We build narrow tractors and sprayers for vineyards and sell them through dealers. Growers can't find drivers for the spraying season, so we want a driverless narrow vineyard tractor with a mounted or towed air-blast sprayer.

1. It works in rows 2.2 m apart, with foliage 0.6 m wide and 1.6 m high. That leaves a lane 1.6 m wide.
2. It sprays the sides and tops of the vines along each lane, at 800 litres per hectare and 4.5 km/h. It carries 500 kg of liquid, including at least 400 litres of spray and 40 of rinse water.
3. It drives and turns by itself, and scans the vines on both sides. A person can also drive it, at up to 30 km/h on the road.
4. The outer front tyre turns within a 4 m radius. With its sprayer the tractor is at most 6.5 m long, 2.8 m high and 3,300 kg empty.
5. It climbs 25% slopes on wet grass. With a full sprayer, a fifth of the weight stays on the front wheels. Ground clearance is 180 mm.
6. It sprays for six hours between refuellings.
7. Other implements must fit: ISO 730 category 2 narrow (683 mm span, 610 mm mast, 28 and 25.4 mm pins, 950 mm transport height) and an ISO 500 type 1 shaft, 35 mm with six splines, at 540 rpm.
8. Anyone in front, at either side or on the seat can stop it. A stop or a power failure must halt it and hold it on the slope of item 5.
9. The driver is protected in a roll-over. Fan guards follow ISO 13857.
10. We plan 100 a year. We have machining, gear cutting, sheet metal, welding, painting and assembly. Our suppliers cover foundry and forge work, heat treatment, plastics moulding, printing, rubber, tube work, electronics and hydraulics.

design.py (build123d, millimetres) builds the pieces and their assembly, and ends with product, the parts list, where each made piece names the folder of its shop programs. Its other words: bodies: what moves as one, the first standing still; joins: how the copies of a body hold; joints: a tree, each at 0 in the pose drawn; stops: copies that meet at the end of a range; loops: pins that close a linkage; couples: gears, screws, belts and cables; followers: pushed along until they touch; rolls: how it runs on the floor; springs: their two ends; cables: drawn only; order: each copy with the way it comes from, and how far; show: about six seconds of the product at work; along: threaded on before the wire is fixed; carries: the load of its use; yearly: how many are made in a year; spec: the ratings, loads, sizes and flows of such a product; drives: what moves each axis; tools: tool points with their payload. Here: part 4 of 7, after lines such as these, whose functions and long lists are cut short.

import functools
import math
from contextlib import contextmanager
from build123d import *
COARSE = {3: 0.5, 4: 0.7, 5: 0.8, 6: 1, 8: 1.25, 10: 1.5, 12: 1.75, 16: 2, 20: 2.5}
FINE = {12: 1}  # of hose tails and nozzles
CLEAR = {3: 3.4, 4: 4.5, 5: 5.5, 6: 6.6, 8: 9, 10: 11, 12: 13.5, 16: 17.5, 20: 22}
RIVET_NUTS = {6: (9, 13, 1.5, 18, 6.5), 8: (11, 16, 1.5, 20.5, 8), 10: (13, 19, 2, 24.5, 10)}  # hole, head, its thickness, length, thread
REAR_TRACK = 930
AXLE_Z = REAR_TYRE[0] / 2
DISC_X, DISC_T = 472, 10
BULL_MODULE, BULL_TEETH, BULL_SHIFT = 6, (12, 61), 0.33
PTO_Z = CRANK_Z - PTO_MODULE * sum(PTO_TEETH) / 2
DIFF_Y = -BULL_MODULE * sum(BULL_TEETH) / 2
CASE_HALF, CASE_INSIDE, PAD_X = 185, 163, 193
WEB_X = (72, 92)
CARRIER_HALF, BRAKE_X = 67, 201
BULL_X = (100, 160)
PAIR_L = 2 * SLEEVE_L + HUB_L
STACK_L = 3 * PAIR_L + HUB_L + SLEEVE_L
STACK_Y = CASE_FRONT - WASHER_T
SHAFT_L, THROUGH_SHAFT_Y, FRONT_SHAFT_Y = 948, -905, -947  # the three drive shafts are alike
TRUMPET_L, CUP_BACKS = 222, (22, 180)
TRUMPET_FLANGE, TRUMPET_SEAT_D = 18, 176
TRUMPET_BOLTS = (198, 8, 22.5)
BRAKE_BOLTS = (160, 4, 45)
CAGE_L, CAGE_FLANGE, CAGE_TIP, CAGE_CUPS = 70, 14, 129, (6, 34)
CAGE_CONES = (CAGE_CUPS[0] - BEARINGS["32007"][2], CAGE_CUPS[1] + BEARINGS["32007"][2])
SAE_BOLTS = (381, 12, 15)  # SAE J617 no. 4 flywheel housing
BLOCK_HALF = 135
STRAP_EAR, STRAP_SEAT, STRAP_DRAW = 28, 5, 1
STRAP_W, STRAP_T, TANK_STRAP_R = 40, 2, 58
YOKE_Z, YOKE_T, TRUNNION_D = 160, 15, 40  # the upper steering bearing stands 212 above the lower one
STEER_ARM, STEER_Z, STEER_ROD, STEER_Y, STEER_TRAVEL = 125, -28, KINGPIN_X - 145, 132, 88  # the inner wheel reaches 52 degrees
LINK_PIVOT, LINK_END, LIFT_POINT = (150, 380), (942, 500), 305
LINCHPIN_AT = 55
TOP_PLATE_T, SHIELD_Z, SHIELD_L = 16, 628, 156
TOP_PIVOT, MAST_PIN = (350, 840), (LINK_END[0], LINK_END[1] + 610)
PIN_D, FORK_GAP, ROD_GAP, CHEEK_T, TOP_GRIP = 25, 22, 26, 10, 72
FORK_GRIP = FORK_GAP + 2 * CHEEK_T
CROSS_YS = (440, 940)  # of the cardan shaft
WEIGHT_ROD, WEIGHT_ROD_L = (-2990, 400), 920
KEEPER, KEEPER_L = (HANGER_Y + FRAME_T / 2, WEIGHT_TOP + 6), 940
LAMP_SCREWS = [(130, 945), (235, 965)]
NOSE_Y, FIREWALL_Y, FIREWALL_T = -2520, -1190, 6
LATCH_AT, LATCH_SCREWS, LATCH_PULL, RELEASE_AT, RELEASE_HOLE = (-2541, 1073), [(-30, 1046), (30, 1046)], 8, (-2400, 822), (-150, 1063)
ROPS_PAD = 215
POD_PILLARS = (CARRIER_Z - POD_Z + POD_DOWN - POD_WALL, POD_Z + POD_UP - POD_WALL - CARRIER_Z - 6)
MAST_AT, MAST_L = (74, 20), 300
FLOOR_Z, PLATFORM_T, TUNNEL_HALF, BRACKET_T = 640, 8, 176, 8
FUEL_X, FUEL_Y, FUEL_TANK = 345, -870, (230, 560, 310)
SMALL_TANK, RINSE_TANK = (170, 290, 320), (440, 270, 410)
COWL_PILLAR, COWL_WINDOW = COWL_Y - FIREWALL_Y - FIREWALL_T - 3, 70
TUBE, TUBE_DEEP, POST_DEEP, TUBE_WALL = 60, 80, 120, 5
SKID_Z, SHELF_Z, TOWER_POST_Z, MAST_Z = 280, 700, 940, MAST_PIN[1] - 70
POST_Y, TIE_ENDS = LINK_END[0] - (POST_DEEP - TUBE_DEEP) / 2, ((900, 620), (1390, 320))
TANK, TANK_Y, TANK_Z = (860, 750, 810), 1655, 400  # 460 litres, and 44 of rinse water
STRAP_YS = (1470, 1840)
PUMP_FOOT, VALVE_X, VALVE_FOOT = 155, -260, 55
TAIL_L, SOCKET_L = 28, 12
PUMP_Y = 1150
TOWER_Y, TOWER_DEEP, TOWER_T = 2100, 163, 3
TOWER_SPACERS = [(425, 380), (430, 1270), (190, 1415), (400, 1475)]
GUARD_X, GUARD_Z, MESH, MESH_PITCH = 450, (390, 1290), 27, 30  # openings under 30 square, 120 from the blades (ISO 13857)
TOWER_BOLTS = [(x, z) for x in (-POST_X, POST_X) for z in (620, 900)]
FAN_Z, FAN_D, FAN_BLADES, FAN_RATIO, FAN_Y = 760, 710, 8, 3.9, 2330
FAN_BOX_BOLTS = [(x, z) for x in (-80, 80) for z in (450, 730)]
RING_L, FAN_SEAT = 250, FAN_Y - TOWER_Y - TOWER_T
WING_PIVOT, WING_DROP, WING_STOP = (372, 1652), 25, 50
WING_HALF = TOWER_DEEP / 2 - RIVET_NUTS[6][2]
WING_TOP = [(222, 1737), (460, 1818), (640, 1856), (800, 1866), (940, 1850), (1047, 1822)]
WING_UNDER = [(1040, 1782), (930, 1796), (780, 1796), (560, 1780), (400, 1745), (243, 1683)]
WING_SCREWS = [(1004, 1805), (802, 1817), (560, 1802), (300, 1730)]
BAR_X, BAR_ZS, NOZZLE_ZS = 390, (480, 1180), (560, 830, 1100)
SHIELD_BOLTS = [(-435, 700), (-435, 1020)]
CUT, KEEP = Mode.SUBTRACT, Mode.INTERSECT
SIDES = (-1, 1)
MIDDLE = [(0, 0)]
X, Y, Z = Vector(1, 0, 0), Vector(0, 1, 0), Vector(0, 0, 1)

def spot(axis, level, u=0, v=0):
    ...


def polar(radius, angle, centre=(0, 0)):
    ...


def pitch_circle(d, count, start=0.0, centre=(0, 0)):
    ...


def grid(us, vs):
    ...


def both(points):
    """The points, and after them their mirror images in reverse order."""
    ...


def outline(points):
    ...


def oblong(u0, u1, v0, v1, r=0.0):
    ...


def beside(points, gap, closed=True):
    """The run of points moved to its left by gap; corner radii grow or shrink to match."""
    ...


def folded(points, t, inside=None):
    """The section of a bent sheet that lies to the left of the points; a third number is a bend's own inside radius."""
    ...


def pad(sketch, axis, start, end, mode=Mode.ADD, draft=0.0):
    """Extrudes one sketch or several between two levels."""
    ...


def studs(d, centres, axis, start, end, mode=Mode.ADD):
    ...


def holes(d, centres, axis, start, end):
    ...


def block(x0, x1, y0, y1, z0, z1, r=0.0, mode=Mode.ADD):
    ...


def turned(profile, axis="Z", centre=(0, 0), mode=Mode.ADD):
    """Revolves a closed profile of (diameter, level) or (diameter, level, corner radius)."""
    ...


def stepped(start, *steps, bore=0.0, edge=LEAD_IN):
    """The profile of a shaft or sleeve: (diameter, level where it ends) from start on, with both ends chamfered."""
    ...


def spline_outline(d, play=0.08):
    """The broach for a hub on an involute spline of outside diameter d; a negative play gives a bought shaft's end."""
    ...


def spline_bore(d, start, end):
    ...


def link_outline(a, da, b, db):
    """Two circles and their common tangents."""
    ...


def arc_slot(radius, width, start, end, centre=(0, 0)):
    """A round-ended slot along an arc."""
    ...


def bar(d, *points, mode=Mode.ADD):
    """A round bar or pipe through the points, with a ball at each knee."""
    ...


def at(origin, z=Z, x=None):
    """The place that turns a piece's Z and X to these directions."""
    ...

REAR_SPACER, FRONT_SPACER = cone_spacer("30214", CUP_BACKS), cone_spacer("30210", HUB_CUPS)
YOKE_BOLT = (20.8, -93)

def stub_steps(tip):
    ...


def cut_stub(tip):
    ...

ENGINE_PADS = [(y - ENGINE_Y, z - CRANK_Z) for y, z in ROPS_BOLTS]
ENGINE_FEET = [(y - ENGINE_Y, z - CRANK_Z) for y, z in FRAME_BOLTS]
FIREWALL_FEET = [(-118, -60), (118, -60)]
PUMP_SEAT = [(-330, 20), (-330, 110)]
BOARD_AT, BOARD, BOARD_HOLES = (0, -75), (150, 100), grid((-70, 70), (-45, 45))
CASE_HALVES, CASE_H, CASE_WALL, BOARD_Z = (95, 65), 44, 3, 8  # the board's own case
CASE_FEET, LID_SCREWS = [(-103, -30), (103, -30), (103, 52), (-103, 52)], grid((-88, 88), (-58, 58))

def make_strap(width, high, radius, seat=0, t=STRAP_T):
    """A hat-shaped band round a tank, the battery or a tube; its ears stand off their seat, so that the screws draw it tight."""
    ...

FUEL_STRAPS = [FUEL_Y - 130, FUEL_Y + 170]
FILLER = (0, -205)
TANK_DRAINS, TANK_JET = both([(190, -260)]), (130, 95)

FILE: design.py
TANKS = {TANK: {"radius": 90, "wall": 7, "filler": (220, 0, 0), "tail": 25, "front": [], "floor": [*TANK_DRAINS, TANK_JET], "straps": [y - TANK_Y for y in STRAP_YS]},
         FUEL_TANK: {"radius": 35, "wall": 5, "filler": (45, *FILLER), "tail": 13, "front": [(0, 262), (0, 220)], "floor": [], "straps": [y - FUEL_Y for y in FUEL_STRAPS]},
         RINSE_TANK: {"radius": 35, "wall": 5, "filler": (45, 0, -68), "tail": 13, "front": [(0, 48)], "floor": [], "straps": [0]},
         SMALL_TANK: {"radius": 35, "wall": 5, "filler": (45, 0, -70), "tail": 13, "front": [(0, 48)], "floor": [], "straps": [0]}}


@functools.cache
def tank_body(size, inset):
    wide, long, high = size
    with BuildPart() as body:
        block(inset - wide / 2, wide / 2 - inset, inset - long / 2, long / 2 - inset, inset, high - inset, TANKS[size]["radius"] - inset)
        seat = both([(20.2, high - STRAP_SEAT), polar(24, 18, (20.2, high - STRAP_SEAT))])
        pad([Pos(y, 0) * outline(beside(seat, -inset)) for y in TANKS[size]["straps"]], "X", -wide, wide, CUT)
        if size == TANK:  # tunnel for the fan's shaft
            pad(outline(beside(both([(80, -10), (55, PTO_Z - TANK_Z + 50, 45)]), -inset)), "Y", -long, long, CUT)
            fillet(body.edges(Select.NEW), 20 - inset)
    return body.part


def make_tank(size):
    wall, (mouth, *filler), tail = (TANKS[size][key] for key in ("wall", "filler", "tail"))
    with BuildPart() as tank:
        add(tank_body(size, 0))
        add(tank_body(size, wall), mode=CUT)
        holes(mouth, [filler], "Z", *((0, wall + 1) if size == FUEL_TANK else (size[2] - wall - 1, size[2])))
        for port in TANKS[size]["front"]:
            holes(tail, [port], "Y", -size[1] / 2, wall + 1 - size[1] / 2)
        for port in TANKS[size]["floor"]:
            holes(tail, [port], "Z", 0, wall + 1)
    return tank.part


def make_tank_strap(size):
    return make_strap(size[0], size[2] - STRAP_SEAT, *((TANK_STRAP_R, RIVET_NUTS[8][2]) if size == TANK else (16, 0)))


def make_filler_neck(mouth):
    """The cap's coarse thread is drawn plain"""
    with BuildPart() as neck:
        turned(stepped(-4, (mouth - 0.2, 0), (mouth + 18, 3), (mouth + 6, 18), bore=mouth - 8, edge=0))
    return neck.part


def make_filler_cap(mouth):
    with BuildPart() as cap:
        turned([(mouth + 6, 4), (mouth + 18, 4), (mouth + 17, 24, 3), (0, 24), (0, 18), (mouth + 6, 18)])
        holes(10, pitch_circle(mouth + 23, 8), "Z", 8, 24)
    return cap.part


def make_weld_tail(d, tap=False):
    with BuildPart() as tail:
        turned(stepped(-4, (d - 0.2, 0), (d + 12, 4), (d, TAIL_L), edge=0))
        if tap:
            bar(d + 5, (0, -22, TAIL_L), (0, 14, TAIL_L))
            block(-18, 18, 14, 20, TAIL_L - 4, TAIL_L + 4)
        holes(d - 4, MIDDLE, "Z", -4, TAIL_L)
    return tail.part


def make_hose_tail(thread):
    with BuildPart() as tail:
        turned(stepped(-SOCKET_L, (thread, 0), (thread + 8, 6), (thread, 20), bore=thread - 4, edge=0))
    return tail.part


# ---------------------------------------------------------------- Sprayer
def make_tube(length, wide=TUBE, high=TUBE, across=(), nuts=()):
    """Frame tube along Z. across: (d, y, z) of holes through both sides; nuts: (thread, z) of rivet nuts in the +Y wall"""
    with BuildPart() as tube:
        for inset, mode in ((0, Mode.ADD), (TUBE_WALL, CUT)):
            pad(oblong(inset - wide / 2, wide / 2 - inset, inset - high / 2, high / 2 - inset, 2 * TUBE_WALL - inset), "Z", 0, length, mode)
        for d, y, z in across:
            holes(d, [(y, z)], "X", -wide, wide)
        for d, z in nuts:
            holes(RIVET_NUTS[d][0], [(0, z)], "Y", 0, high)
    return tube.part


def make_hitch_post():
    return make_tube(MAST_Z - TUBE - SKID_Z, high=POST_DEEP, across=[(28.2, LINK_END[0] - POST_Y, LINK_END[1] - SKID_Z)])


def make_suction_valve():
    with BuildPart() as valve:
        block(-VALVE_FOOT - 15, VALVE_FOOT + 15, -25, 25, 0, 6)
        turned(stepped(6, (70, 130), (20, 142), edge=0))
        studs(25, [(0, 50)], "Y", -55, 55)
        studs(32, [(0, 100)], "X", 0, 55)
        block(-75, 12, -10, 10, 142, 152, 4)
        holes(CLEAR[8], both([(VALVE_FOOT, 0)]), "Z", 0, 6)
    return valve.part


def make_hitch_pin():
    with BuildPart() as pin:
        turned(stepped(-TUBE - 8, (28, LINCHPIN_AT + 15), edge=2))
        holes(12, [(0, LINCHPIN_AT)], "Y", -20, 20)
    return pin.part


def make_frame_tie():
    """Braces a skid from its hitch post."""
    with BuildPart() as tie:
        pad(link_outline(TIE_ENDS[0], 56, TIE_ENDS[1], 56), "X", -BRACKET_T / 2, BRACKET_T / 2)
    return tie.part


def make_mast_lug():
    with BuildPart() as lug:
        pad(outline(both([(30, MAST_Z - MAST_PIN[1]), (36, -30, 20), (36, 34, 33)])), "X", -CHEEK_T / 2, CHEEK_T / 2)
        holes(25.7, MIDDLE, "X", -CHEEK_T, CHEEK_T)
    return lug.part


SHELF_Y = (LINK_END[0] + TUBE_DEEP / 2, 1272)
RINSE_AT, WASH_AT = (-136, 1128), (258, 1129)
FRAME_END = TOWER_Y - RIVET_NUTS[10][2]


def make_shelf():
    with BuildPart() as shelf:
        pad(folded([(SHELF_Y[1], SHELF_Z - 40), (SHELF_Y[1], SHELF_Z), (SHELF_Y[0], SHELF_Z), (SHELF_Y[0], SHIELD_Z)], 5), "X", -400, 400)
        holes(CLEAR[8], [(c[0] + side * (w / 2 + STRAP_EAR), c[1]) for c, w in ((RINSE_AT, RINSE_TANK[0]), (WASH_AT, SMALL_TANK[0])) for side in SIDES], "Z", SHELF_Z - 5, SHELF_Z)
    return shelf.part


def make_spray_pump():
    drop = TANK_Z + RIVET_NUTS[10][2] - PTO_Z
    with BuildPart() as pump:
        turned([(0, -70), (150, -70, 15), (150, 70, 15), (0, 70)], "Y")
        for angle in (30, 150, 270):
            a, b, c = (polar(r, angle) for r in (40, 95, 118))
            bar(90, (a[0], 0, a[1]), (b[0], 0, b[1]))
            bar(125, (b[0], 0, b[1]), (c[0], 0, c[1]))
        block(-45, 45, -28, 28, drop, -100)
        block(-170, 170, -30, 30, drop, drop + 8)
        holes(CLEAR[10], both([(PUMP_FOOT, 0)]), "Z", drop, drop + 8)
        holes(45.1, MIDDLE, "Y", -70, 70)
    return pump.part


LINE_SHAFT_Y = 1230


def make_pump_shaft():
    tip = PUMP_Y - CROSS_YS[1] - 55
    with BuildPart() as shaft:
        turned(stepped(-120, (52, -70.1), (45, 70.1), (52, 75), *stub_steps(tip)))
        cut_stub(tip)
        spline_bore(30, -120, PUMP_Y - LINE_SHAFT_Y + 0.3)
    return shaft.part


FAN_WHEELS = [2 * (FAN_Z - PTO_Z) * share / (FAN_RATIO + 1) for share in (FAN_RATIO, 1)]  # pitch diameters in the bought gearbox


def make_fan_gearbox():
    with BuildPart() as case:
        pad(link_outline((0, PTO_Z), FAN_WHEELS[0] + 16, (0, FAN_Z), 130), "Y", 0, 60)
        studs(30, FAN_BOX_BOLTS, "Y", 0, 22)
        studs(80, [(0, PTO_Z)], "Y", 60, 100)
        studs(84, [(0, FAN_Z)], "Y", 60, 180)
        for z, d, span in zip((PTO_Z, FAN_Z), FAN_WHEELS, ((0, 90), (24, 180))):
            holes(50.1, [(0, z)], "Y", *span)
            holes(d + 4, [(0, z)], "Y", 24, 52)
        holes(10, FAN_BOX_BOLTS, "Y", 0, 20)
    return case.part


def make_fan_input():
    with BuildPart() as wheel:
        turned(stepped(0, (50, 24.1), (FAN_WHEELS[0] - 0.5, 51.9), (50, 89), edge=0))
        spline_bore(30, 0, LINE_SHAFT_Y + SHAFT_L - TOWER_Y - TOWER_T + 0.3)
        holes(31, MIDDLE, "Z", 0, 30)
    return wheel.part


def make_fan_output():
    with BuildPart() as shaft:
        turned(stepped(24.1, (FAN_WHEELS[1] - 0.5, 51.9), (50, FAN_SEAT - 40), edge=0))
        pad(outline(spline_outline(35, -0.04)), "Z", FAN_SEAT - 40, FAN_SEAT - 0.5)
        holes(16, MIDDLE, "Z", FAN_SEAT - 30, FAN_SEAT)
    return shaft.part


def make_impeller():
    """Draws air in at the rear and drives it into the tower"""
    with BuildPart() as blade:
        loft([Plane((r, 0, 30), (0, *polar(1, pitch)), X) * oblong(-chord / 2, chord / 2, -t / 2, t / 2) for r, chord, t, pitch in ((112, 76, 10, 42), (FAN_D / 2 - 5, 120, 4, 24))])
    with BuildPart() as impeller:
        turned(stepped(-40, (70, -14), (250, 60)))
        with PolarLocations(0, FAN_BLADES):
            add(blade.part)
        holes(220, MIDDLE, "Z", 0, 60)
        spline_bore(35, -40, 0)
    return impeller.part


def mesh_openings(rows):
    return [oblong(y - MESH / 2, y + MESH / 2, z - MESH / 2, z + MESH / 2) for y, z in grid([TOWER_DEEP / 2 + MESH_PITCH * k for k in range(-2, 3)], rows)]


def make_outlet_guard():
    """Keeps hands out of a side of the tower; each nozzle sprays through one of its openings"""
    with BuildPart() as guard:
        block(-1, 1, TOWER_T, TOWER_DEEP - TOWER_T, *GUARD_Z)
        pad(mesh_openings(range(GUARD_Z[0] + 20, GUARD_Z[1] - 20, MESH_PITCH)), "X", -1, 1, CUT)
    return guard.part


def make_top_guard():
    """Lies across the tower from one outlet guard to the other, and lets the air through to the wings"""
    with BuildPart() as guard:
        block(-1, 1, TOWER_T, TOWER_DEEP - TOWER_T, 1 - GUARD_X, GUARD_X - 1)
        pad(mesh_openings(range(MESH_PITCH - GUARD_X, GUARD_X, MESH_PITCH)), "X", -1, 1, CUT)
    return guard.part


WING_STOP_AT = polar(WING_STOP, -90, WING_PIVOT)
VEE = [(0, 1555), (250, 1672)]
BAND_SCREWS, TOWER_GROMMETS = both([(260, 1590), (150, 1535)]), both([(385, 1240)])
BAR_SCREWS = both([(BAR_X, BAR_ZS[0] - 24), (BAR_X, BAR_ZS[1] + 24)])


def make_tower_plate(rear):
    with BuildPart() as plate:
        pad(outline(both([(455, 345, 30), (455, 1276, 200), (412, 1500, 200), (440, 1660, 50), (385, 1726, 50), VEE[1], VEE[0]])), "Y", 0, TOWER_T)
        holes(CLEAR[10], both([*TOWER_SPACERS, WING_PIVOT, WING_STOP_AT]), "Y", 0, TOWER_T)
        if rear:
            holes(FAN_D + 10, [(0, FAN_Z)], "Y", 0, TOWER_T)
        else:
            holes(CLEAR[10], TOWER_BOLTS + FAN_BOX_BOLTS, "Y", 0, TOWER_T)
            holes(60, [(0, PTO_Z)], "Y", 0, TOWER_T)
            holes(32.5, TOWER_GROMMETS, "Y", 0, TOWER_T)
            holes(CLEAR[6], SHIELD_BOLTS + BAND_SCREWS, "Y", 0, TOWER_T)
            holes(CLEAR[6], BAR_SCREWS, "Y", 0, TOWER_T)
    return plate.part


def make_tower_band():
    with BuildPart() as band:
        pad(outline(both([(0, 1450), (278, 1572, 8), (238, 1666, 5), VEE[0]])), "Y", -TOWER_T, 0)
        holes(CLEAR[6], BAND_SCREWS, "Y", -TOWER_T, 0)
    return band.part


def make_deflector():
    """Closes the top of the tower and parts the air toward both wings."""
    with BuildPart() as sheet:
        pad(folded([(232, 1655), (0, 1546), (-232, 1655)], TOWER_T), "Y", TOWER_T, TOWER_DEEP - TOWER_T)
    return sheet.part


def make_tower_floor():
    with BuildPart() as sheet:
        pad(folded([(1 - GUARD_X, 438), (-220, 352), (220, 352), (GUARD_X - 1, 438)], TOWER_T), "Y", TOWER_T, TOWER_DEEP - TOWER_T)
    return sheet.part


def make_tower_spacer():
    with BuildPart() as spacer:
        turned(stepped(TOWER_T, (22, TOWER_DEEP - TOWER_T)))
        holes(10, MIDDLE, "Z", TOWER_T, TOWER_T + 26)
        holes(10, MIDDLE, "Z", TOWER_DEEP - TOWER_T - 26, TOWER_DEEP - TOWER_T)
    return spacer.part


def make_fan_ring():
    with BuildPart() as ring:
        turned(stepped(0, (FAN_D + 16, RING_L), bore=FAN_D + 10, edge=0))
    return ring.part


GUARD_SCREWS = (FAN_D + 46, 4, 45)


def make_guard_flange():
    with BuildPart() as flange:
        studs(FAN_D + 70, MIDDLE, "Z", -TOWER_T, 0)
        holes(FAN_D + 16.4, MIDDLE, "Z", -TOWER_T, 0)
        holes(CLEAR[6], pitch_circle(*GUARD_SCREWS), "Z", -TOWER_T, 0)
    return flange.part


def make_fan_guard():
    """Slots 18 wide, 120 from the blades (ISO 13857)"""
    with BuildPart() as guard:
        studs(FAN_D + 70, MIDDLE, "Z", 0, TOWER_T)
        pad([arc_slot(r, 18, a + math.degrees(14 / r), a + 45 - math.degrees(14 / r)) for r in range(80, 350, 22) for a in range(0, 360, 45)], "Z", 0, TOWER_T, CUT)
        holes(CLEAR[6], pitch_circle(*GUARD_SCREWS), "Z", 0, TOWER_T)
    return guard.part


@functools.cache
def wing_body(inset):
    ends = (0, len(WING_TOP) - 1)
    rim = [(*p, 14 if k in ends else 500) for line in (WING_TOP, WING_UNDER) for k, p in enumerate(line)][::-1]
    with BuildPart() as body:
        pad(outline(beside(rim, inset)), "Y", inset - WING_HALF, WING_HALF - inset)
        fillet([e for k in (0, -1) for e in body.faces().sort_by(Axis.Y)[k].edges()], 10 - inset)
    return body.part


def wing_nozzle(k, share):
    a, b = (Vector(x, 0, z) for x, z in WING_UNDER[k:k + 2])
    return Plane(a + (b - a) * share, (b - a).normalized(), (b - a).cross(Y))


WING_NOZZLES = [wing_nozzle(0, 0.25), wing_nozzle(1, 0.58)]


def make_wing():
    with BuildPart() as wing:
        add(wing_body(0))
        add(wing_body(5), mode=CUT)
        holes(RIVET_NUTS[6][0], WING_SCREWS, "Y", -TOWER_DEEP, TOWER_DEEP)
        for place in WING_NOZZLES:
            bar(RIVET_NUTS[8][0], place.origin, place.origin - place.z_dir * 6, mode=CUT)
    return wing.part


def make_wing_cheek():
    with BuildPart() as cheek:
        pad(outline([(1025, 1790, 5), (1025, 1816, 5), (800, 1834, 400), (540, 1816, 400), (262, 1736, 8), (258, 1690, 10), (290, 1660, 30), (290, 1567, 78), (455, 1567, 78), (462, 1672, 30), (600, 1742, 300), (780, 1778, 300)]), "Y", -1.5, 1.5)
        holes(CLEAR[6], WING_SCREWS, "Y", -2, 2)
        holes(10.3, [WING_PIVOT], "Y", -2, 2)
        pad(arc_slot(WING_STOP, 10.3, -90, WING_DROP - 90, WING_PIVOT), "Y", -2, 2, CUT)
    return cheek.part


def make_nozzle(hosed):
    """Fed through its thread, or by a hose from the side."""
    with BuildPart() as nozzle:
        turned(stepped(*((-20, (8, 0)) if hosed else (-SOCKET_L, (12, 0))), (20, 16), (24, 26), (10, 31), edge=0))
        if hosed:
            bar(11, (0, 0, 8), (26, 0, 8))
            bar(5, (0, 0, 8), (26, 0, 8), mode=CUT)
        turned(stepped(4 if hosed else -SOCKET_L, (6, 22), (1.5, 31), edge=0), mode=CUT)
    return nozzle.part


def make_spray_bar():
    with BuildPart() as tube:
        pad(oblong(-12.5, 12.5, -12.5, 12.5), "Z", *BAR_ZS)
        pad(oblong(-9.5, 9.5, -9.5, 9.5), "Z", *BAR_ZS, CUT)
        holes(13, [(0, z) for z in NOZZLE_ZS], "X", 0, 13)
        holes(13, [(0, BAR_ZS[1] - 30)], "X", -13, 0)
    return tube.part


def make_bar_cap():
    """Closes an end of the spray bar and carries it on the tower"""
    with BuildPart() as cap:
        pad(folded([(-78.5, 38), (-78.5, 0), (17, 0)], 3), "X", -17, 17)
        holes(CLEAR[6], [(0, 24)], "Y", -80, -70)
    return cap.part


SHIELD_SCREWS = [(-555, 1112), (-671, 1015), (-671, 924)]
SHIELD_NOZZLE = (-597, 893)


def make_drift_shield():
    with BuildPart() as shield:
        pad(outline([(-420, 560, 10), (-420, 1132, 10), (-625, 1132, 90), (-714, 1030, 60), (-714, 560, 40)]), "Y", -TOWER_T, 0)
        holes(CLEAR[6], SHIELD_BOLTS + SHIELD_SCREWS, "Y", -TOWER_T, 0)
        holes(12.5, [SHIELD_NOZZLE], "Y", -TOWER_T, 0)
    return shield.part


def make_shield_rim():
    with BuildPart() as rim:
        run = [(-470, 1132), (-625, 1132, 90), (-714, 1030, 70), (-714, 600)]
        pad(outline(run + beside(run, 58, closed=False)[::-1]), "Y", 0, TOWER_T)
        holes(CLEAR[6], SHIELD_SCREWS, "Y", 0, TOWER_T)
    return rim.part


# ---------------------------------------------------------------- Parts list
IRON, DUCTILE, C45, ALLOY, GEAR_STEEL = "cast iron", "ductile iron", "steel C45", "alloy steel 42CrMo4", "case-hardening steel 16MnCr5"
PLATE, MILD, SHEET, STAINLESS, ALUMINIUM = "structural steel S355", "mild steel S235", "steel DC01", "stainless steel 304", "aluminium 5052-H32"
STEEL, ZINC, BLACK, GREY, SLATE, ORANGE, ORANGE_PLASTIC = "steel", "zinc steel", "#17191c paint", "#2b2e31 paint", "#262d35 paint", "#ee4320 paint", "#ee4320 plastic"
ENGINE = "four-cylinder turbo diesel engine 3.8 L, 69 kW, 325 N m, with 12 V starter, 80 A alternator and exhaust treatment"
SHUTTLE = "planetary shuttle and 4:1 range gearbox with wet clutches and speed sensor"
REAR_SET = "spiral bevel reducer 37:9: pinion shaft, crown wheel and locking differential with 12 V 12 W coil"
FRONT_SET = "front axle bevel reducer set 37:9, 18:9, 26:18 with differential"
FRONT_CLUTCH = "sealed spring-applied multi-plate clutch with release coil 12 V 12 W, 260 N m"

BRAKE = "wet disc brake with ball ramp, 1,500 N m"
PLUNGER = "sprung ball plunger 11 x 74, 90 N"
SHIFTER = "gear lever in its ball tower"
STEERING = "through-rod steering cylinder 50/28 x 176 with twin position sensor"
LIFT = "hydraulic lift cylinder 63/35 x 120 with position sensor"
ROD_END = "rod end M16"
PIVOT_JOINT, END_JOINT = "spherical plain bearing GE 40 ES-2RS", "lower link ball in its ring, category 2"
LINCHPIN = "linchpin 11 x 45 with spring clip, DIN 11023"
FRONT_WHEEL, REAR_WHEEL = "wheel with R-1 tyre 280/60 R16", "wheel with R-1 tyre 280/85 R24"
CARDAN = "guarded telescopic PTO shaft, series 4, with bolted yokes"
STOP = "emergency stop station, two NC contacts, 12 V 6 A"
FLASHER = "LED warning lamp 12 V 3 W"
CROP_CAMERA = "crop scanning stereo camera 12 V 20 W"
ACTUATOR = "spring-applied linear brake actuator 12 V 60 W, 1,000 N, with position sensor"
COLUMN = "hydrostatic steering unit with column and wheel"
ACCELERATOR, CLUTCH_PEDAL = "accelerator pedal with twin CAN sensor, 12 V 1 W", "clutch pedal with twin CAN sensor, 12 V 1 W"
CASE = "sealed die-cast case IP67 with gasket, vent membrane and three cable glands"
STAY, LATCH = "telescopic hood stay that locks when drawn out", "hood latch with sprung slide"
EXTINGUISHER = "powder fire extinguisher 1 kg"
PUMP = "three-diaphragm pump 53 L/min, 40 bar, with through shaft"
FAN_BOX = "fan gearbox 1:3.9"


def made(material, finish):
    return {"material": material, "finish": finish}


def bought(name, grams, finish=STEEL, threads=(), material=C45):
    return {"bought": name, "grams": grams, "finish": finish, "material": material, **({"threads": threads} if threads else {})}


def plastic(name, grams, finish="black plastic", threads=()):
    return bought(name, grams, finish, threads, "PA6-GF30")


def rubber(name, grams):
    return bought(name, grams, "black rubber", material="rubber NBR")


def thread(d, start, end, outside=False, pitch=None):
    return {"male": outside, "d": d, "pitch": pitch or COARSE[d], "from": list(start), "to": list(end)}


def male(d, end, pitch=None):
    return [thread(d, (0, 0, 0), (0, 0, end), True, pitch)]


def tapped(d, centres, axis, start, end):
    return [thread(d, spot(axis, start, *c), spot(axis, end, *c)) for c in centres]


def polyethylene(name, grams, threads=()):
    return bought(name, grams, "black plastic", threads, "HDPE")


def filler(mouth, grams, neck):
    return polyethylene(f"weld-on filler neck {mouth} with vented screw cap", grams, [thread(mouth + 6, (0, 0, 4), (0, 0, 18), neck, 3)] * (mouth < 100))


def rivet_nut(d, grams):
    *_, rim, length, threaded = RIVET_NUTS[d]
    return bought(f"blind rivet nut M{d}, flat head, for a wall of 3 to 5 mm", grams, ZINC, tapped(d, MIDDLE, "Z", rim - length + threaded, rim - length))


def pillar_threads(length, stud):
    return tapped(6, MIDDLE, "Z", length, length - 16) + (male(6, -stud) if stud else tapped(6, MIDDLE, "Z", 0, 16))


ENGINE_THREADS = [*tapped(10, pitch_circle(*SAE_BOLTS), "Y", 0, -22), *tapped(10, FIREWALL_FEET, "Z", 215, 195), *tapped(10, PUMP_SEAT, "X", -BLOCK_HALF, 22 - BLOCK_HALF),
                  *(t for side in SIDES for seats, x in ((ENGINE_PADS, ROPS_PAD), (ENGINE_FEET, BLOCK_HALF)) for t in tapped(16, seats, "X", side * x, side * (x - 30)))]
PIECES = {
    # Transmission
    "Rear case": made(IRON, GREY),
    "Gear case": made(IRON, GREY),
    "Clutch housing": made(IRON, GREY),
    "Lift cover": made(DUCTILE, GREY),
    "PTO case": made(DUCTILE, GREY),
    "Axle trumpet": made(DUCTILE, GREY),
    "Bearing cage": made(C45, GREY),
    "Main shaft": made(GEAR_STEEL, STEEL),
    "Drive shaft": made(ALLOY, STEEL),
    "Shaft coupling": made(ALLOY, STEEL),
    "First pinion": made(GEAR_STEEL, STEEL),
    "Second pinion": made(GEAR_STEEL, STEEL),
    "Third pinion": made(GEAR_STEEL, STEEL),
    "Fourth pinion": made(GEAR_STEEL, STEEL),
    "Fifth pinion": made(GEAR_STEEL, STEEL),
    "Sixth pinion": made(GEAR_STEEL, STEEL),
    "First gear": made(GEAR_STEEL, STEEL),
    "Second gear": made(GEAR_STEEL, STEEL),
    "Third gear": made(GEAR_STEEL, STEEL),
    "Fourth gear": made(GEAR_STEEL, STEEL),
    "Fifth gear": made(GEAR_STEEL, STEEL),
    "Sixth gear": made(GEAR_STEEL, STEEL),
    "Gear sleeve": made(GEAR_STEEL, STEEL),
    "Dog hub": made(GEAR_STEEL, STEEL),
    "Dog sleeve": made(GEAR_STEEL, STEEL),
    "Gear spacer": made(C45, STEEL),
    "Thrust washer": made(C45, STEEL),
    "Stack washer": made(C45, STEEL),
    "Shift fork": made(PLATE, STEEL),
    "Shift rail": made(C45, STEEL),
    "Drop shaft": made(GEAR_STEEL, STEEL),
    "Bull pinion": made(GEAR_STEEL, STEEL),
    "Bull gear": made(GEAR_STEEL, STEEL),
    "Wheel shaft": made(ALLOY, STEEL),
    "Bearing retainer": made(PLATE, STEEL),
    "Bearing quill": made(DUCTILE, STEEL),
    "Quill shim": made(SHEET, STEEL),
    "Rear cone spacer": made(C45, STEEL),
    "Front cone spacer": made(C45, STEEL),
    "Axle spacer": made(C45, STEEL),
    "Rear hub": made(C45, GREY),
    "Wheel disc": made(PLATE, ORANGE),
    "Axle end plate": made(PLATE, ZINC),
    "Shaft end plate": made(PLATE, ZINC),
    "PTO pinion": made(GEAR_STEEL, STEEL),
    "PTO gear": made(GEAR_STEEL, STEEL),
    "PTO shaft": made(ALLOY, STEEL),
    "Shuttle case": bought(SHUTTLE, 26000, GREY),
    "Shuttle input": bought(SHUTTLE, 3500),
    "Shuttle output": bought(SHUTTLE, 900),
    "Rear differential": bought(REAR_SET, 17000),
    "Rear bevel pinion": bought(REAR_SET, 9300, STEEL, [thread(45, (0, 0, DIFF_Y - STACK_Y + STACK_L + 24), (0, 0, DIFF_Y - STACK_Y + STACK_L + 33.5), True, 1.5)]),
    "Lock coil": bought(REAR_SET, 900),
    "Shaft nut M45": bought("staked shaft nut M45x1.5", 60, STEEL, [thread(45, (0, 0, 0), (0, 0, 8), pitch=1.5)]),
    "Shaft nut M35": bought("staked shaft nut M35x1.5", 50, STEEL, [thread(35, (0, 0, 0), (0, 0, 8), pitch=1.5)]),
    "Pinion washer": bought("large washer ISO 7093 M12", 22, ZINC),
    "Brake housing": bought(BRAKE, 4700, GREY),
    "Brake discs": bought(BRAKE, 2000),
    "PTO clutch": bought("wet multi-plate clutch with shaft brake, 400 N m", 8800),
    "Front clutch case": bought(FRONT_CLUTCH, 3200, GREY),
    "Front clutch": bought(FRONT_CLUTCH, 5200),
    "Lever tower": bought(SHIFTER, 800, BLACK),
    "Gear lever": bought(SHIFTER, 600, BLACK),
    "Oil filler": bought("oil filler plug with breather M20", 110, ZINC, male(20, -20)),
    "Sight glass": bought("oil sight glass M20", 40, "brass", male(20, -12), "brass C360"),
    "Oil elbow": bought("steel hose elbow 35", 190, ZINC),
    "Pipe gland": bought("bored-through compression fitting M12 for 6 mm pipe", 35, ZINC, male(12, -14)),
    "Needle cage": bought("needle roller cage K70x76x28", 95),
    "Dog pin": bought("hardened dowel pin ISO 8734 12x40", 35),
    "Case dowel": {"bought": "ISO2338 10x28"},
    "Fork pin": {"bought": "ISO2338 4x28"},
    "Spring pin": bought("spring pin ISO 8752 6x45", 6, "blackened steel"),
    "Detent plunger": bought(PLUNGER, 24),
    "Detent ball": bought(PLUNGER, 8),
    "Interlock ball": bought("bearing ball ISO 3290, 5.5", 0.7),
    "Interlock pin": bought("hardened dowel pin ISO 8734 3x12", 0.7),
    "End cover 85": bought("rubber-cased end cover 85x10", 60, BLACK),
    "Pinion seal": rubber("shaft seal 35x62x7", 24),
    "Cage seal": rubber("shaft seal 32x62x7", 26),
    "Circlip": bought("shaft circlip DIN 471 35 x 2.5, heavy", 8, "blackened steel", material="spring steel"),
    "Axle seal": rubber("cassette seal 95x125x12", 120),
    "Bearing 6209 outer": bought("ball bearing 6209", 125),
    "Bearing 6209 inner": bought("ball bearing 6209", 295),
    "Bearing QJ212 outer": bought("four-point ball bearing QJ212", 300),
    "Bearing QJ212 inner": bought("four-point ball bearing QJ212", 690),
    "Bearing NJ210 outer": bought("cylindrical roller bearing NJ210", 350),
    "Bearing NJ210 inner": bought("cylindrical roller bearing NJ210", 150),
    "Bearing 32007 outer": bought("taper roller bearing 32007", 65),
    "Bearing 32007 inner": bought("taper roller bearing 32007", 155),
    "Bearing 32913 outer": bought("taper roller bearing 32913", 95),
    "Bearing 32913 inner": bought("taper roller bearing 32913", 220),
    "Bearing 30207 outer": bought("taper roller bearing 30207", 100),
    "Bearing 30207 inner": bought("taper roller bearing 30207", 230),
    "Bearing 30208 outer": bought("taper roller bearing 30208", 125),
    "Bearing 30208 inner": bought("taper roller bearing 30208", 295),
    "Bearing 30210 outer": bought("taper roller bearing 30210", 160),
    "Bearing 30210 inner": bought("taper roller bearing 30210", 380),
    "Bearing 30214 outer": bought("taper roller bearing 30214", 375),
    "Bearing 30214 inner": bought("taper roller bearing 30214", 875),
    # Engine
    "Engine": bought(ENGINE, 262000, GREY, ENGINE_THREADS),
    "Crankshaft": bought(ENGINE, 58000),
    "Exhaust filter": bought(ENGINE, 34000, "stainless steel"),
    "Cooling fan": bought(ENGINE, 1200, "black plastic", material="PA6"),
    "Hydraulic pump": bought("tandem gear pump with filter, 64 and 23 L/min, 190 bar", 5200, GREY),
    "Radiator": bought("cooling pack: radiator, charge air and oil coolers, shroud", 24000, BLACK, material=ALUMINIUM),
    "Air cleaner": plastic("dry air cleaner, 5 inch", 2400, threads=tapped(8, [(-85, 0), (85, 0)], "Y", 0, 20)),
    "Battery": plastic("starter battery 12 V 80 Ah with 300 A slow terminal fuse", 21000),
    "Battery strap": made(SHEET, ZINC),
    "Hydraulic valves": bought("proportional valves with 12 V 12 W coils for steering, hitch, shuttle, range and PTO", 6500),
    # Front frame and axle
    "Frame rail": made(PLATE, BLACK),
    "Bolster": made(PLATE, BLACK),
    "Weight hanger": made(PLATE, BLACK),
    "Deck": made(PLATE, BLACK),
    "Front weight": made(IRON, "#323b3c paint"),
    "Weight rod": {"bought": f"ROD M20x{WEIGHT_ROD_L}"},
    "Keeper rod": {"bought": f"ROD M12x{KEEPER_L}"},
    "Pivot block": made(PLATE, BLACK),
    "Pivot bush": bought("wrapped bush 80x85x45", 240, "bronze", material="phosphor bronze"),
    "Axle trunnion": made(C45, GREY),
    "Axle centre": made(DUCTILE, GREY),
    "Axle arm": made(DUCTILE, GREY),
    "Kingpin": made(ALLOY, STEEL),
    "Kingpin bush": made("phosphor bronze", "bronze"),
    "Kingpin O-ring": rubber("O-ring 84x4 NBR", 4),
    "Kingpin cap": {**made(C45, GREY), "threads": tapped(10, MIDDLE, "Z", YOKE_Z + YOKE_T + 1, YOKE_Z)},
    "Knuckle yoke": made(PLATE, GREY),
    "Yoke bush": bought("PTFE-lined wrapped bush 40x44x15", 30, "bronze", material="phosphor bronze"),
    "Axle breather": bought("breather plug M10", 14, "brass", male(10, -8), "brass C360"),
    "Cup spacer": made(PLATE, STEEL),
    "Right knuckle": made(DUCTILE, GREY),
    "Left knuckle": made(DUCTILE, GREY),
    "Hub cover": made(DUCTILE, GREY),
    "Front hub": made(ALLOY, GREY),
    "Front bevel pinion": bought(FRONT_SET, 1200, STEEL, [thread(35, (0, 0, CAGE_CONES[1] - 2), (0, 0, 61), True, 1.5)]),
    "Front differential": bought(FRONT_SET, 8000),
    "Half shaft": bought(FRONT_SET, 2100),
    "Kingpin shaft": bought(FRONT_SET, 2300, STEEL, tapped(12, MIDDLE, "Z", -125.5, -100)),
    "Lower bevel": bought(FRONT_SET, 3400),
    "Hub bevel": bought(FRONT_SET, 8000),
    "End cover 200": bought("rubber-cased end cover 200x13", 380, BLACK),
    "Hub seal": rubber("cassette seal 70x90x10", 55),
    "Steering barrel": bought(STEERING, 3600, BLACK),
    "Steering rod": bought(STEERING, 2300, "chrome", tapped(16, both([(STEER_ROD, 0)]), "Z", -10.5, -30)),
    "Tie rod": made(C45, ZINC),
    "Rod end": bought(ROD_END, 150, ZINC, [thread(16, (24, 0, 0), (66, 0, 0), True)]),
    "Rod end ball": bought(ROD_END, 50),
    # Wheels
    "Front tyre": rubber(FRONT_WHEEL, 27000),
    "Front rim": bought(FRONT_WHEEL, 20000, ORANGE),
    "Rear tyre": rubber(REAR_WHEEL, 55000),
    "Rear rim": bought(REAR_WHEEL, 30000, ORANGE),
    # Hitch
    "Rockshaft": made(ALLOY, STEEL),
    "Rockshaft bush": bought("wrapped bush 50x55x30", 100, "bronze", material="phosphor bronze"),
    "Rockshaft collar": made(C45, ZINC),
    "Lift arm": made(PLATE, BLACK),
    "Hitch plate": made(PLATE, BLACK),
    "Lower link": made(ALLOY, BLACK),
    "Link shaft": made(ALLOY, STEEL),
    "Link spacer": made(PLATE, ZINC),
    "Link pivot ring": bought(PIVOT_JOINT, 160),
    "Link pivot ball": bought(PIVOT_JOINT, 160),
    "Link end ring": bought(END_JOINT, 220),
    "Link end ball": bought(END_JOINT, 450),
    "Stabiliser": bought("telescopic stabiliser with ball eye and locking pin, category 2", 1700, BLACK),
    "Linchpin": bought(LINCHPIN, 60, ZINC),
    "Linchpin ring": bought(LINCHPIN, 10, ZINC, material="spring steel"),
    "Lift rod": bought("levelling lift rod with cross joint, category 2", 4200, BLACK),
    "Top bracket": made(PLATE, BLACK),
    "PTO shield": made(PLATE, BLACK),
    "Top lug": made(PLATE, BLACK),
    "Lift barrel": bought(LIFT, 6000, BLACK),
    "Lift ram": bought(LIFT, 2300, "chrome"),
    "Top link": bought("top link, category 2", 5200, BLACK),
    "Pivot bolt": bought("threaded clevis pin 25x42, M20", 275, ZINC, [thread(20, (0, 0, -FORK_GRIP), (0, 0, -13 - FORK_GRIP), True)]),
    "Top link pin": bought("threaded top link pin, category 2", 400, ZINC, [thread(20, (0, 0, -TOP_GRIP), (0, 0, -13 - TOP_GRIP), True)]),
    "Cardan yoke": bought(CARDAN, 1700, BLACK, tapped(12, [YOKE_BOLT], "X", 26, -26)),
    "Cardan cross": bought(CARDAN, 550),
    "Cardan outer tube": bought(CARDAN, 3600, "yellow plastic"),
    "Cardan inner tube": bought(CARDAN, 3300, "yellow plastic"),
    # Hood and nose
    "Hood": made("ASA", ORANGE_PLASTIC),
    "Grille": made("ASA", "black plastic"),
    "Hood front block": made("PA12", "black plastic"),
    "Stay block": made("PA12", "black plastic"),
    "Hinge saddle": made("PA12", "black plastic"),
    "Shoulder screw": bought("shoulder screw ISO 7379 8x20, M6", 16, ZINC, male(6, -11)),
    "Stay tube": bought(STAY, 210, ZINC),
    "Stay rod": bought(STAY, 170, ZINC),
    "Hood latch": plastic(LATCH, 150, threads=tapped(6, [(x, z - LATCH_AT[1]) for x, z in LATCH_SCREWS], "Y", NOSE_Y - 3 - LATCH_AT[0], NOSE_Y - 17 - LATCH_AT[0])),
    "Latch slide": bought(LATCH, 32, ZINC),
    "Hood striker": bought("mushroom striker M6", 16, ZINC, male(6, 11)),
    "Hood release": plastic("pull knob of the hood's release cable", 25, threads=male(12, -16)),
    "Hood insert": {"bought": "INSERT M6x12"},
    "Grille block": made("PA12", "black plastic"),
    "Nose plate": made(SHEET, BLACK),
    "Firewall": made(MILD, BLACK),
    "Heat shield": made(ALUMINIUM, "aluminium"),
    "Pipe shield": made(STAINLESS, "stainless steel"),
    "Fuse box": plastic("sealed fuse and safety relay box 12 V 80 A with keyed sockets", 900),
    "Side screen": made(SHEET, BLACK),
    "Right headlamp": plastic("right headlamp 12 V 55 W", 1300, "white plastic", tapped(6, both(LAMP_SCREWS)[2:], "Y", NOSE_Y - 3, NOSE_Y - 20)),
    "Left headlamp": plastic("left headlamp 12 V 55 W", 1300, "white plastic", tapped(6, LAMP_SCREWS, "Y", NOSE_Y - 3, NOSE_Y - 20)),
    "Stop saddle": made("PA12", "black plastic"),
    "Stop station": plastic(STOP, 160, "yellow plastic"),
    "Stop button": plastic(STOP, 40, "red plastic"),
    "Front box saddle": made("PA12", "black plastic"),
    "Rear box saddle": made("PA12", "black plastic"),
    "Box tray": made(ALUMINIUM, ORANGE),
    "Box cover": made(ALUMINIUM, ORANGE),
    "Box panel": made(ALUMINIUM, "#e8eaee paint"),
    "Control board": made("FR4", "green plastic"),
    "Board case": bought(CASE, 480, "aluminium", tapped(4, LID_SCREWS, "Z", CASE_H, CASE_H - 14) + tapped(3, BOARD_HOLES, "Z", BOARD_Z, 1.5), ALUMINIUM),
    "Board case lid": bought(CASE, 130, "aluminium", material=ALUMINIUM),
    "Computer": bought("sealed vision computer with modem, 12 V 75 W", 2300, BLACK, material=ALUMINIUM),
    "Grommet": rubber("cable grommet 26 x 32.5", 9),
    # Roll bar and sensors
    "Roll bar": made(PLATE, BLACK),
    "Roll bar post": made(PLATE, BLACK),
    "Post foot": made(PLATE, BLACK),
    "Joint plate": made(PLATE, BLACK),
    "Left brace": made(MILD, BLACK),
    "Right brace": made(MILD, BLACK),
    "Loom tie": {**bought("cable tie 4.8 x 300, nylon, 220 N", 2, "black plastic", material="PA6"), "flexible": True},
    "Bottle bracket": plastic("extinguisher clip", 150),
    "Bottle band": {**bought("band clip 12 x 0.7, stainless", 16, "stainless steel", material="stainless steel"), "flexible": True},
    "Extinguisher": bought(EXTINGUISHER, 1650, "#b0182c paint"),
    "Extinguisher valve": bought(EXTINGUISHER, 180, "aluminium", material=ALUMINIUM),
    "Crush sleeve": made(PLATE, BLACK),
    "Whip bracket": made(PLATE, BLACK),
    "Pod top": made("ASA", ORANGE_PLASTIC),
    "Pod bottom": made("ASA", ORANGE_PLASTIC),
    "Pod carrier": made(ALUMINIUM, "aluminium"),
    "Pod strap": made(SHEET, ZINC),
    "Lower pod pillar": bought("hexagon pillar M6 x 90", 35, "aluminium", pillar_threads(POD_PILLARS[0], 0), ALUMINIUM),
    "Upper pod pillar": bought("hexagon pillar M6 x 70 with stud", 28, "aluminium", pillar_threads(POD_PILLARS[1], 16), ALUMINIUM),
    "Receiver": bought("RTK satellite receiver with inertial unit, 12 V 4 W", 300, BLACK, material=ALUMINIUM),
    "Satellite antenna": plastic("satellite antenna 5 V 0.2 W", 320, "white plastic", male(12, -16)),
    "Modem antenna": plastic("cellular antenna", 150, threads=male(12, -16)),
    "Whip antenna": plastic("900 MHz antenna", 170, "white plastic", male(12, -16)),
    "Dome camera": plastic("downward camera 12 V 3 W", 210, threads=male(12, -16)),
    "Pod camera": bought("sealed camera 12 V 2 W", 25, BLACK, male(16, -20), ALUMINIUM),
    "Warning lamp": plastic(FLASHER, 30),
    "Warning lamp lens": plastic(FLASHER, 6, "#ffe9c8 plastic"),
    "Light bar": bought("LED light bar 12 V 18 W", 300, BLACK, material=ALUMINIUM),
    "Camera arm": bought("double ball mounting arm, 57 mm balls", 1900, BLACK, material=ALUMINIUM),
    "Crop camera": plastic(CROP_CAMERA, 4500, "#4d7a3f plastic", tapped(8, grid((-18, 18), (-36, 36)), "Z", 0, 16) + tapped(12, both([MAST_AT]), "Z", 200, 180)),
    "Crop camera plate": plastic(CROP_CAMERA, 30),
    "Crop camera sockets": plastic(CROP_CAMERA, 50),
    "Antenna mast": {**made("aluminium 6061-T6", "aluminium"), "threads": tapped(12, MIDDLE, "Z", 0, 21) + tapped(12, MIDDLE, "Z", MAST_L, MAST_L - 21)},
    "Mast stud": {"bought": "ROD M12x36"},
    "Puck antenna": plastic("crop camera's satellite antenna 5 V 0.2 W", 190, threads=male(12, -16)),
    # Operator's station
    "Platform": made(MILD, BLACK),
    "Fuel tank": made("HDPE", "black plastic"),
    "Fuel tank strap": made(SHEET, ZINC),
    "Small tank": made("HDPE", "white plastic"),
    "Small tank strap": made(SHEET, ZINC),
    "Filler neck": filler(45, 20, True),
    "Filler cap": filler(45, 30, False),
    "Tank tail": polyethylene("spin-weld hose tail 13", 4),
    "Brake pedal": made(PLATE, BLACK),
    "Cable abutment": made(PLATE, BLACK),
    "Cable eye": bought("swivel eye of the twin brake cable", 22, ZINC),
    "Pedal bush": made(C45, ZINC),
    "Pedal hub": made(PLATE, BLACK),
    "Pedal spring": {**bought("tension spring with hooks, 1.6 x 14, free length 85, 0.9 N/mm", 26, ZINC, material="spring steel"), "flexible": True},
    "Pedal switch": bought("inductive proximity sensor M12, 12 V", 30, ZINC, male(12, -7)),
    "Accelerator": plastic(ACCELERATOR, 320),
    "Accelerator treadle": plastic(ACCELERATOR, 280),
    "Clutch pedal": plastic(CLUTCH_PEDAL, 320),
    "Clutch pedal treadle": plastic(CLUTCH_PEDAL, 280),
    "Brake actuator": bought(ACTUATOR, 3400, BLACK, material=ALUMINIUM),
    "Brake rod": bought(ACTUATOR, 500, "chrome"),
    "Seat deck": made(PLATE, BLACK),
    "Seat": plastic("suspension seat with belt and presence switch", 21000),
    "Right fender": made("HDPE", ORANGE_PLASTIC),
    "Left fender": made("HDPE", ORANGE_PLASTIC),
    "Fender wall": made(MILD, BLACK),
    "Lamp stalk": made(PLATE, BLACK),
    "Amber lamp": plastic("amber flasher 12 V 21 W", 220, "#e8641c plastic", male(12, -16)),
    "Column bracket": made(PLATE, BLACK),
    "Steering column": bought(COLUMN, 5500, BLACK),
    "Steering wheel": plastic(COLUMN, 1400),
    "Dash cowl": made("ASA", "black plastic"),
    "Cowl pillar": bought("hexagon pillar M6 x 140 with stud", 56, "aluminium", pillar_threads(COWL_PILLAR, 8), ALUMINIUM),
    "Key switch": plastic("key switch 12 V 30 A: off, manual, automatic, start", 30, threads=male(12, -16)),
    "Display": plastic("round CAN display 12 V 3 W", 180, threads=male(12, -16)),
    "Console": plastic("sealed CAN console 12 V 2 W: hand throttle, hitch lever, and buttons for range, front drive, differential lock and PTO", 900),
    "Shuttle lever": plastic("CAN shuttle lever 12 V 1 W: forward, neutral, reverse", 110, threads=male(12, -16)),
    "Dash stop": plastic("emergency stop button, two NC contacts, 12 V 6 A", 45, "red plastic", male(12, -16)),
    "Emblem": made(ALUMINIUM, "#b4bcc6 paint"),
    "Emblem blade": made(PLATE, ZINC),
    # Sprayer
    "Hitch post": made(PLATE, ZINC),
    "Head tube": made(PLATE, ZINC),
    "Skid": made(PLATE, ZINC),
    "Frame tie": made(PLATE, ZINC),
    "Tank bearer": made(PLATE, ZINC),
    "Pump bearer": made(PLATE, ZINC),
    "Tower post": made(PLATE, ZINC),
    "Pump shield": made(PLATE, ZINC),
    "Hitch pin": made(PLATE, ZINC),
    "Mast lug": made(PLATE, ZINC),
    "Shelf": made(MILD, ZINC),
    "Spray tank": made("HDPE", "#3a4046 plastic"),
    "Spray tank strap": made(SHEET, ZINC),
    "Tank neck": filler(220, 110, True),
    "Tank lid": filler(220, 320, False),
    "Spray tank tail": polyethylene("spin-weld hose tail 25", 8),
    "Wash tap": polyethylene("spin-weld tap for hand-wash water", 15),
    "Suction valve": plastic("three-way suction valve with strainer", 700),
    "Rinse tank": made("HDPE", "white plastic"),
    "Rinse tank strap": made(SHEET, ZINC),
    "Spray pump": bought(PUMP, 11000, "red paint", material=ALUMINIUM),
    "Pump shaft": bought(PUMP, 2800),
    "Section valves": plastic("regulator with two section valves, 12 V 12 W each, and pressure sensor", 900),
    "Fan gearbox": bought(FAN_BOX, 13000, GREY, tapped(10, FAN_BOX_BOLTS, "Y", 0, 20), ALUMINIUM),
    "Fan gearbox input": bought(FAN_BOX, 12000),
    "Fan gearbox output": bought(FAN_BOX, 3600, STEEL, tapped(16, MIDDLE, "Z", FAN_SEAT - 0.5, FAN_SEAT - 30)),
    "Impeller": plastic("balanced axial impeller 710, eight blades, 2,500 rpm", 6500, "red plastic"),
    "Outlet guard": made(SHEET, SLATE),
    "Top guard": made(SHEET, SLATE),
    "Fan ring": made(SHEET, SLATE),
    "Guard flange": made(SHEET, SLATE),
    "Fan guard": made(PLATE, BLACK),
    "Tower front": made(SHEET, SLATE),
    "Tower back": made(SHEET, SLATE),
    "Tower band": made(SHEET, SLATE),
    "Deflector": made(SHEET, SLATE),
    "Tower floor": made(SHEET, SLATE),
    "Tower spacer": made("aluminium 6061-T6", "aluminium"),
    "Wing": made("HDPE", "#454f59 plastic"),
    "Wing cheek": made(SHEET, SLATE),
    "Spray bar": made(STAINLESS, "stainless steel"),
    "Spray bar cap": made(STAINLESS, "stainless steel"),
    "Weld socket": bought("stainless weld socket M12x1", 19, "stainless steel", [thread(12, (0, 0, SOCKET_L), (0, 0, 0), pitch=FINE[12])], STAINLESS),
    "Hose tail": bought("hose tail M12x1 with sealing face", 24, "brass", male(12, -SOCKET_L, FINE[12]), "brass C360"),
    "Bar nozzle": bought("anti-drip hollow cone nozzle, M12x1 inlet, 1.5 L/min at 10 bar", 70, "brass", male(12, -SOCKET_L, FINE[12]), "brass C360"),
    "Wing nozzle": bought("anti-drip hollow cone nozzle, hose inlet and M8 stud, 1.5 L/min at 10 bar", 85, "brass", male(8, -20), "brass C360"),
    "Nozzle nut": {"bought": "ISO4035 M12x1"},
    "Drift shield": made(SHEET, SLATE),
    "Rivet nut M6": rivet_nut(6, 5),
    "Rivet nut M8": rivet_nut(8, 7),
    "Rivet nut M10": rivet_nut(10, 12),
    "Shield rim": made(SHEET, SLATE),
}


# ---------------------------------------------------------------- Assembly: each call places copies and is one step of the order
PLACES, BODIES, JOINS, ORDER = {}, {"chassis": []}, [], []
JOINTS, LOOPS, COUPLES, FOLLOWERS, STOPS = [], [], [], [], []
BENCHES = [(ORDER, "chassis")]
HOME = Location()
HANDS = {-1: "right", 1: "left"}  # as the driver sits
GEARS = ("First", "Second", "Third", "Fourth", "Fifth", "Sixth")
STANDARDS = {"Bolt": "ISO4017 ", "Cap screw": "ISO4762 ", "Button screw": "ISO7380 ", "Tapping screw": "TAPPING ", "Nut": "ISO4032 ", "Thin nut": "ISO4035 ", "Lock nut": "ISO7040 "}


def listed(vector):
    return [round(c, 4) + 0 for c in vector]


def placed(piece, place, body=None):
    PLACES.setdefault(piece, []).append(place)
    name = f"{piece}-{len(PLACES[piece])}"
    BODIES.setdefault(body or BENCHES[-1][1], []).append(name)
    return name


def step(names, out, **more):
    """out: the move, or the moves, that would take the copies off again."""
    way = {} if out is None else {"path": [listed(move) for move in out]} if isinstance(out, list) else {"from": listed(out.normalized()), "travel": round(out.length)}
    BENCHES[-1][0].append({"put": names, **way, **more})
    return names


def join(names, **mates):
    for kind, others in mates.items():
        JOINS.extend([a, b, kind] for a, b in (zip(names, others) if len(names) == len(others) else grid(names, others)))
    return names


def fit(piece, places=HOME, out=None, body=None, **mates):
    return join(step([placed(piece, place, body) for place in (places if isinstance(places, list) else [places])], out), **mates)


def unit(out, place, *parts):
    """The parts of one bought unit, each a piece or (piece, body)."""
    return step([placed(part, place) if isinstance(part, str) else placed(part[0], place, part[1]) for part in parts], out)


@contextmanager
def bench(name, out, body=None, **more):
    """What is fitted inside is built aside, and then put in as one."""
    BENCHES.append(([], body or BENCHES[-1][1]))
    yield
    steps, _ = BENCHES.pop()
    BENCHES[-1][0].append({"group": name, "steps": steps})
    step(["@" + name], out, **more)


@contextmanager
def moving(body):
    BENCHES.append((BENCHES[-1][0], body))
    yield
    BENCHES.pop()


def up(place, length=1):
    return Plane(place).z_dir * length


def seats(centres, axis, level, side=1, place=HOME):
    return [place * at(spot(axis, level, *c), spot(axis, side)) for c in centres]


def fasten(piece, places, *onward, travel=None):
    """Standard screws or nuts, such as "Bolt M12x35", one after the other; onward: the way out once they are unscrewed.
    Screws in tapped metal take a medium threadlocker, which also seals the holes that open into oil."""
    kind, size = piece.rsplit(" ", 1)
    PIECES[piece] = {"bought": STANDARDS[kind] + size}
    outs = [up(place, travel or float(size.partition("x")[2] or 30) + 3) for place in places]
    return [name for place, out in zip(places, outs) for name in fit(piece, place, [out, *onward] if onward else out)]


def bolt_through(piece, places, grip, travel=12):
    for place in places:
        fasten(piece, [place])
        fasten("Lock nut " + piece.split()[-1].partition("x")[0], [place * Pos(0, 0, -grip) * Rot(180, 0, 0)], travel=travel)


def rivet_nuts(host, d, places, *onward):
    """Sets a blind rivet nut at each place, and gives the faces of their heads."""
    for place in places:
        fit(f"Rivet nut M{d}", place, [up(place, 30), *onward] if onward else up(place, 30), crimp=host)
    return [place * Pos(0, 0, RIVET_NUTS[d][2]) for place in places]


def raised(places, height):
    return [place * Pos(0, 0, height) for place in places]


def bearing(size, place, out, housing, turns_with, stands_with=None):
    """Presses a bearing into its housing, and gives its inner ring.
    Seats of outer rings, wrapped bushes, seals and dowels are drawn at their nominal size"""
    outer, inner = unit(out, place, (f"Bearing {size} outer", stands_with), (f"Bearing {size} inner", turns_with))
    join([outer], press=housing)
    return [inner]


def joint(name, on, place, span=None, kind="hinge", **more):
    """The body of this name turns about, or slides along, the place's Z."""
    JOINTS.append({"name": name, "type": kind, "on": on, "moves": name, "at": listed(place.position), "axis": listed(up(place)), **({"range": list(span)} if span else {}), **more})


def loop(a, b, place, **more):
    LOOPS.append({"between": [a, b], "at": listed(place.position), "axis": listed(up(place)), **more})


def couple(follows, drive, ratio, follower, driver, **more):
    COUPLES.append({"follows": follows, "drive": drive, "ratio": ratio, "between": [follower, driver], **more})


def ahead(y, z, x=0):
    return at((x, y, z), -Y, -Z)


def astern(y, z, x=0):
    return at((x, y, z), Y, -Z)


def outward(side, x, y, z):
    return at((side * x, y, z), X * side)


def link(a, b, x=0, side=1):
    """The place of a link from a to b, both (y, z)."""
    return at((x, *a), X * side, Vector(0, *b) - Vector(0, *a))


def half_turn(side):
    return Rot(0, 0, 90 - 90 * side)


def fit_rear_axle():
    """The roller bearings come apart: their rings are pressed on and in on the bench, and slide together in the case."""
    carrier_seat = lambda side: outward(-side, -CARRIER_HALF, DIFF_Y, AXLE_Z)
    with bench("rear differential with cones", Z * 450):
        carrier, coil = step([placed("Rear differential", outward(-1, 0, DIFF_Y, AXLE_Z), "differential"), placed("Lock coil", outward(1, 0, DIFF_Y, AXLE_Z))], None)
        for side in SIDES:
            fit("Bearing 32913 inner", carrier_seat(side), X * side * 30, "differential", press=[carrier])
    join([coil], press=["Bearing quill-2"])
    joint("differential", "chassis", outward(1, 0, DIFF_Y, AXLE_Z))
    for side, hand in HANDS.items():
        out, wheel, axle = X * side, f"{hand} rear wheel", lambda x: outward(side, x, 0, AXLE_Z)
        seat = lambda x: outward(side, x, DIFF_Y, AXLE_Z)
        inboard, outboard = seat(WEB_X[0]), seat(BRAKE_X - 5) * Rot(180, 0, 0)
        fit("Quill shim", seat(PAD_X), out * 20)
        with bench(f"{hand} quill", out * 160):
            quill = fit("Bearing quill", seat(0))
            fit("Bearing 32913 outer", carrier_seat(side), out * -30, press=quill)
            fit("Bearing NJ210 outer", inboard, out * 140, press=quill)
        gear = fit("Bull gear", axle(BULL_X[0]), Z * 520, wheel)
        with bench(f"{hand} bull pinion with inner rings", out * 200, "differential"):
            pinion = fit("Bull pinion", seat(0))
            for place in (inboard, outboard):
                fit("Bearing NJ210 inner", place, up(place, -90), press=pinion)
        fit("Bearing NJ210 outer", outboard, out * 90, press=quill)
        brake = seat(BRAKE_X)
        unit(out * 70, brake, "Brake housing", ("Brake discs", "differential"))
        fasten("Bolt M12x50", seats(pitch_circle(*BRAKE_BOLTS), "Z", 18, place=brake))
        with bench(f"{hand} trumpet", out * 110):
            trumpet = fit("Axle trumpet", axle(PAD_X))
            cones = bearing("30214", axle(PAD_X + CUP_BACKS[0]) * Rot(180, 0, 0), out * -50, trumpet, wheel)
            fit("Rear cone spacer", axle(PAD_X + REAR_SPACER[0]), out * 220, wheel)
            cones += bearing("30214", axle(PAD_X + CUP_BACKS[1]), out * 60, trumpet, wheel)
            fit("Axle seal", axle(PAD_X + TRUMPET_L - 12), out * 30, press=trumpet)
            fit("Wheel shaft", axle(0), out * 340, wheel, press=cones)
            fit("Axle spacer", axle(BULL_X[1]), out * -100, wheel)
        fasten("Bolt M12x35", seats(pitch_circle(*TRUMPET_BOLTS), "Z", TRUMPET_FLANGE, place=axle(PAD_X)))
        with moving(wheel):
            fit("Axle end plate", axle(BULL_X[0] - 10), Z * 360)
            fit("Rear hub", axle(0), out * 100)
            fit("Axle end plate", axle(DISC_X + 8), out * 20)
            fasten("Bolt M20x40", [axle(BULL_X[0] - 10) * Rot(180, 0, 0), axle(DISC_X + 18)])
        joint(wheel, "chassis", outward(1, side * REAR_TRACK / 2, 0, AXLE_Z))
        if side < 0:
            couple("differential", wheel, -BULL_TEETH[1] / BULL_TEETH[0], *pinion, *gear)
        else:
            couple(wheel, "differential", -BULL_TEETH[0] / BULL_TEETH[1], *gear, *pinion)  # both differentials turn as on a straight run; in a bend their sides part


def gear_seat(k, z):
    """The gears stand in pairs that face each other across a dog clutch."""
    return (astern if k % 2 else ahead)(STACK_Y - PAIR_L * ((k + 1) // 2), z)


def fit_cage(place, shaft):
    """The cage of a pinion shaft, with two taper roller bearings back to back."""
    cage = fit("Bearing cage", place)
    for side, level in zip(SIDES, CAGE_CUPS):
        join([shaft + "-1"], press=bearing("32007", place * Pos(0, 0, level) * Rot(90 - 90 * side, 0, 0), up(place, side * 50), cage, "front drive"))
    return cage
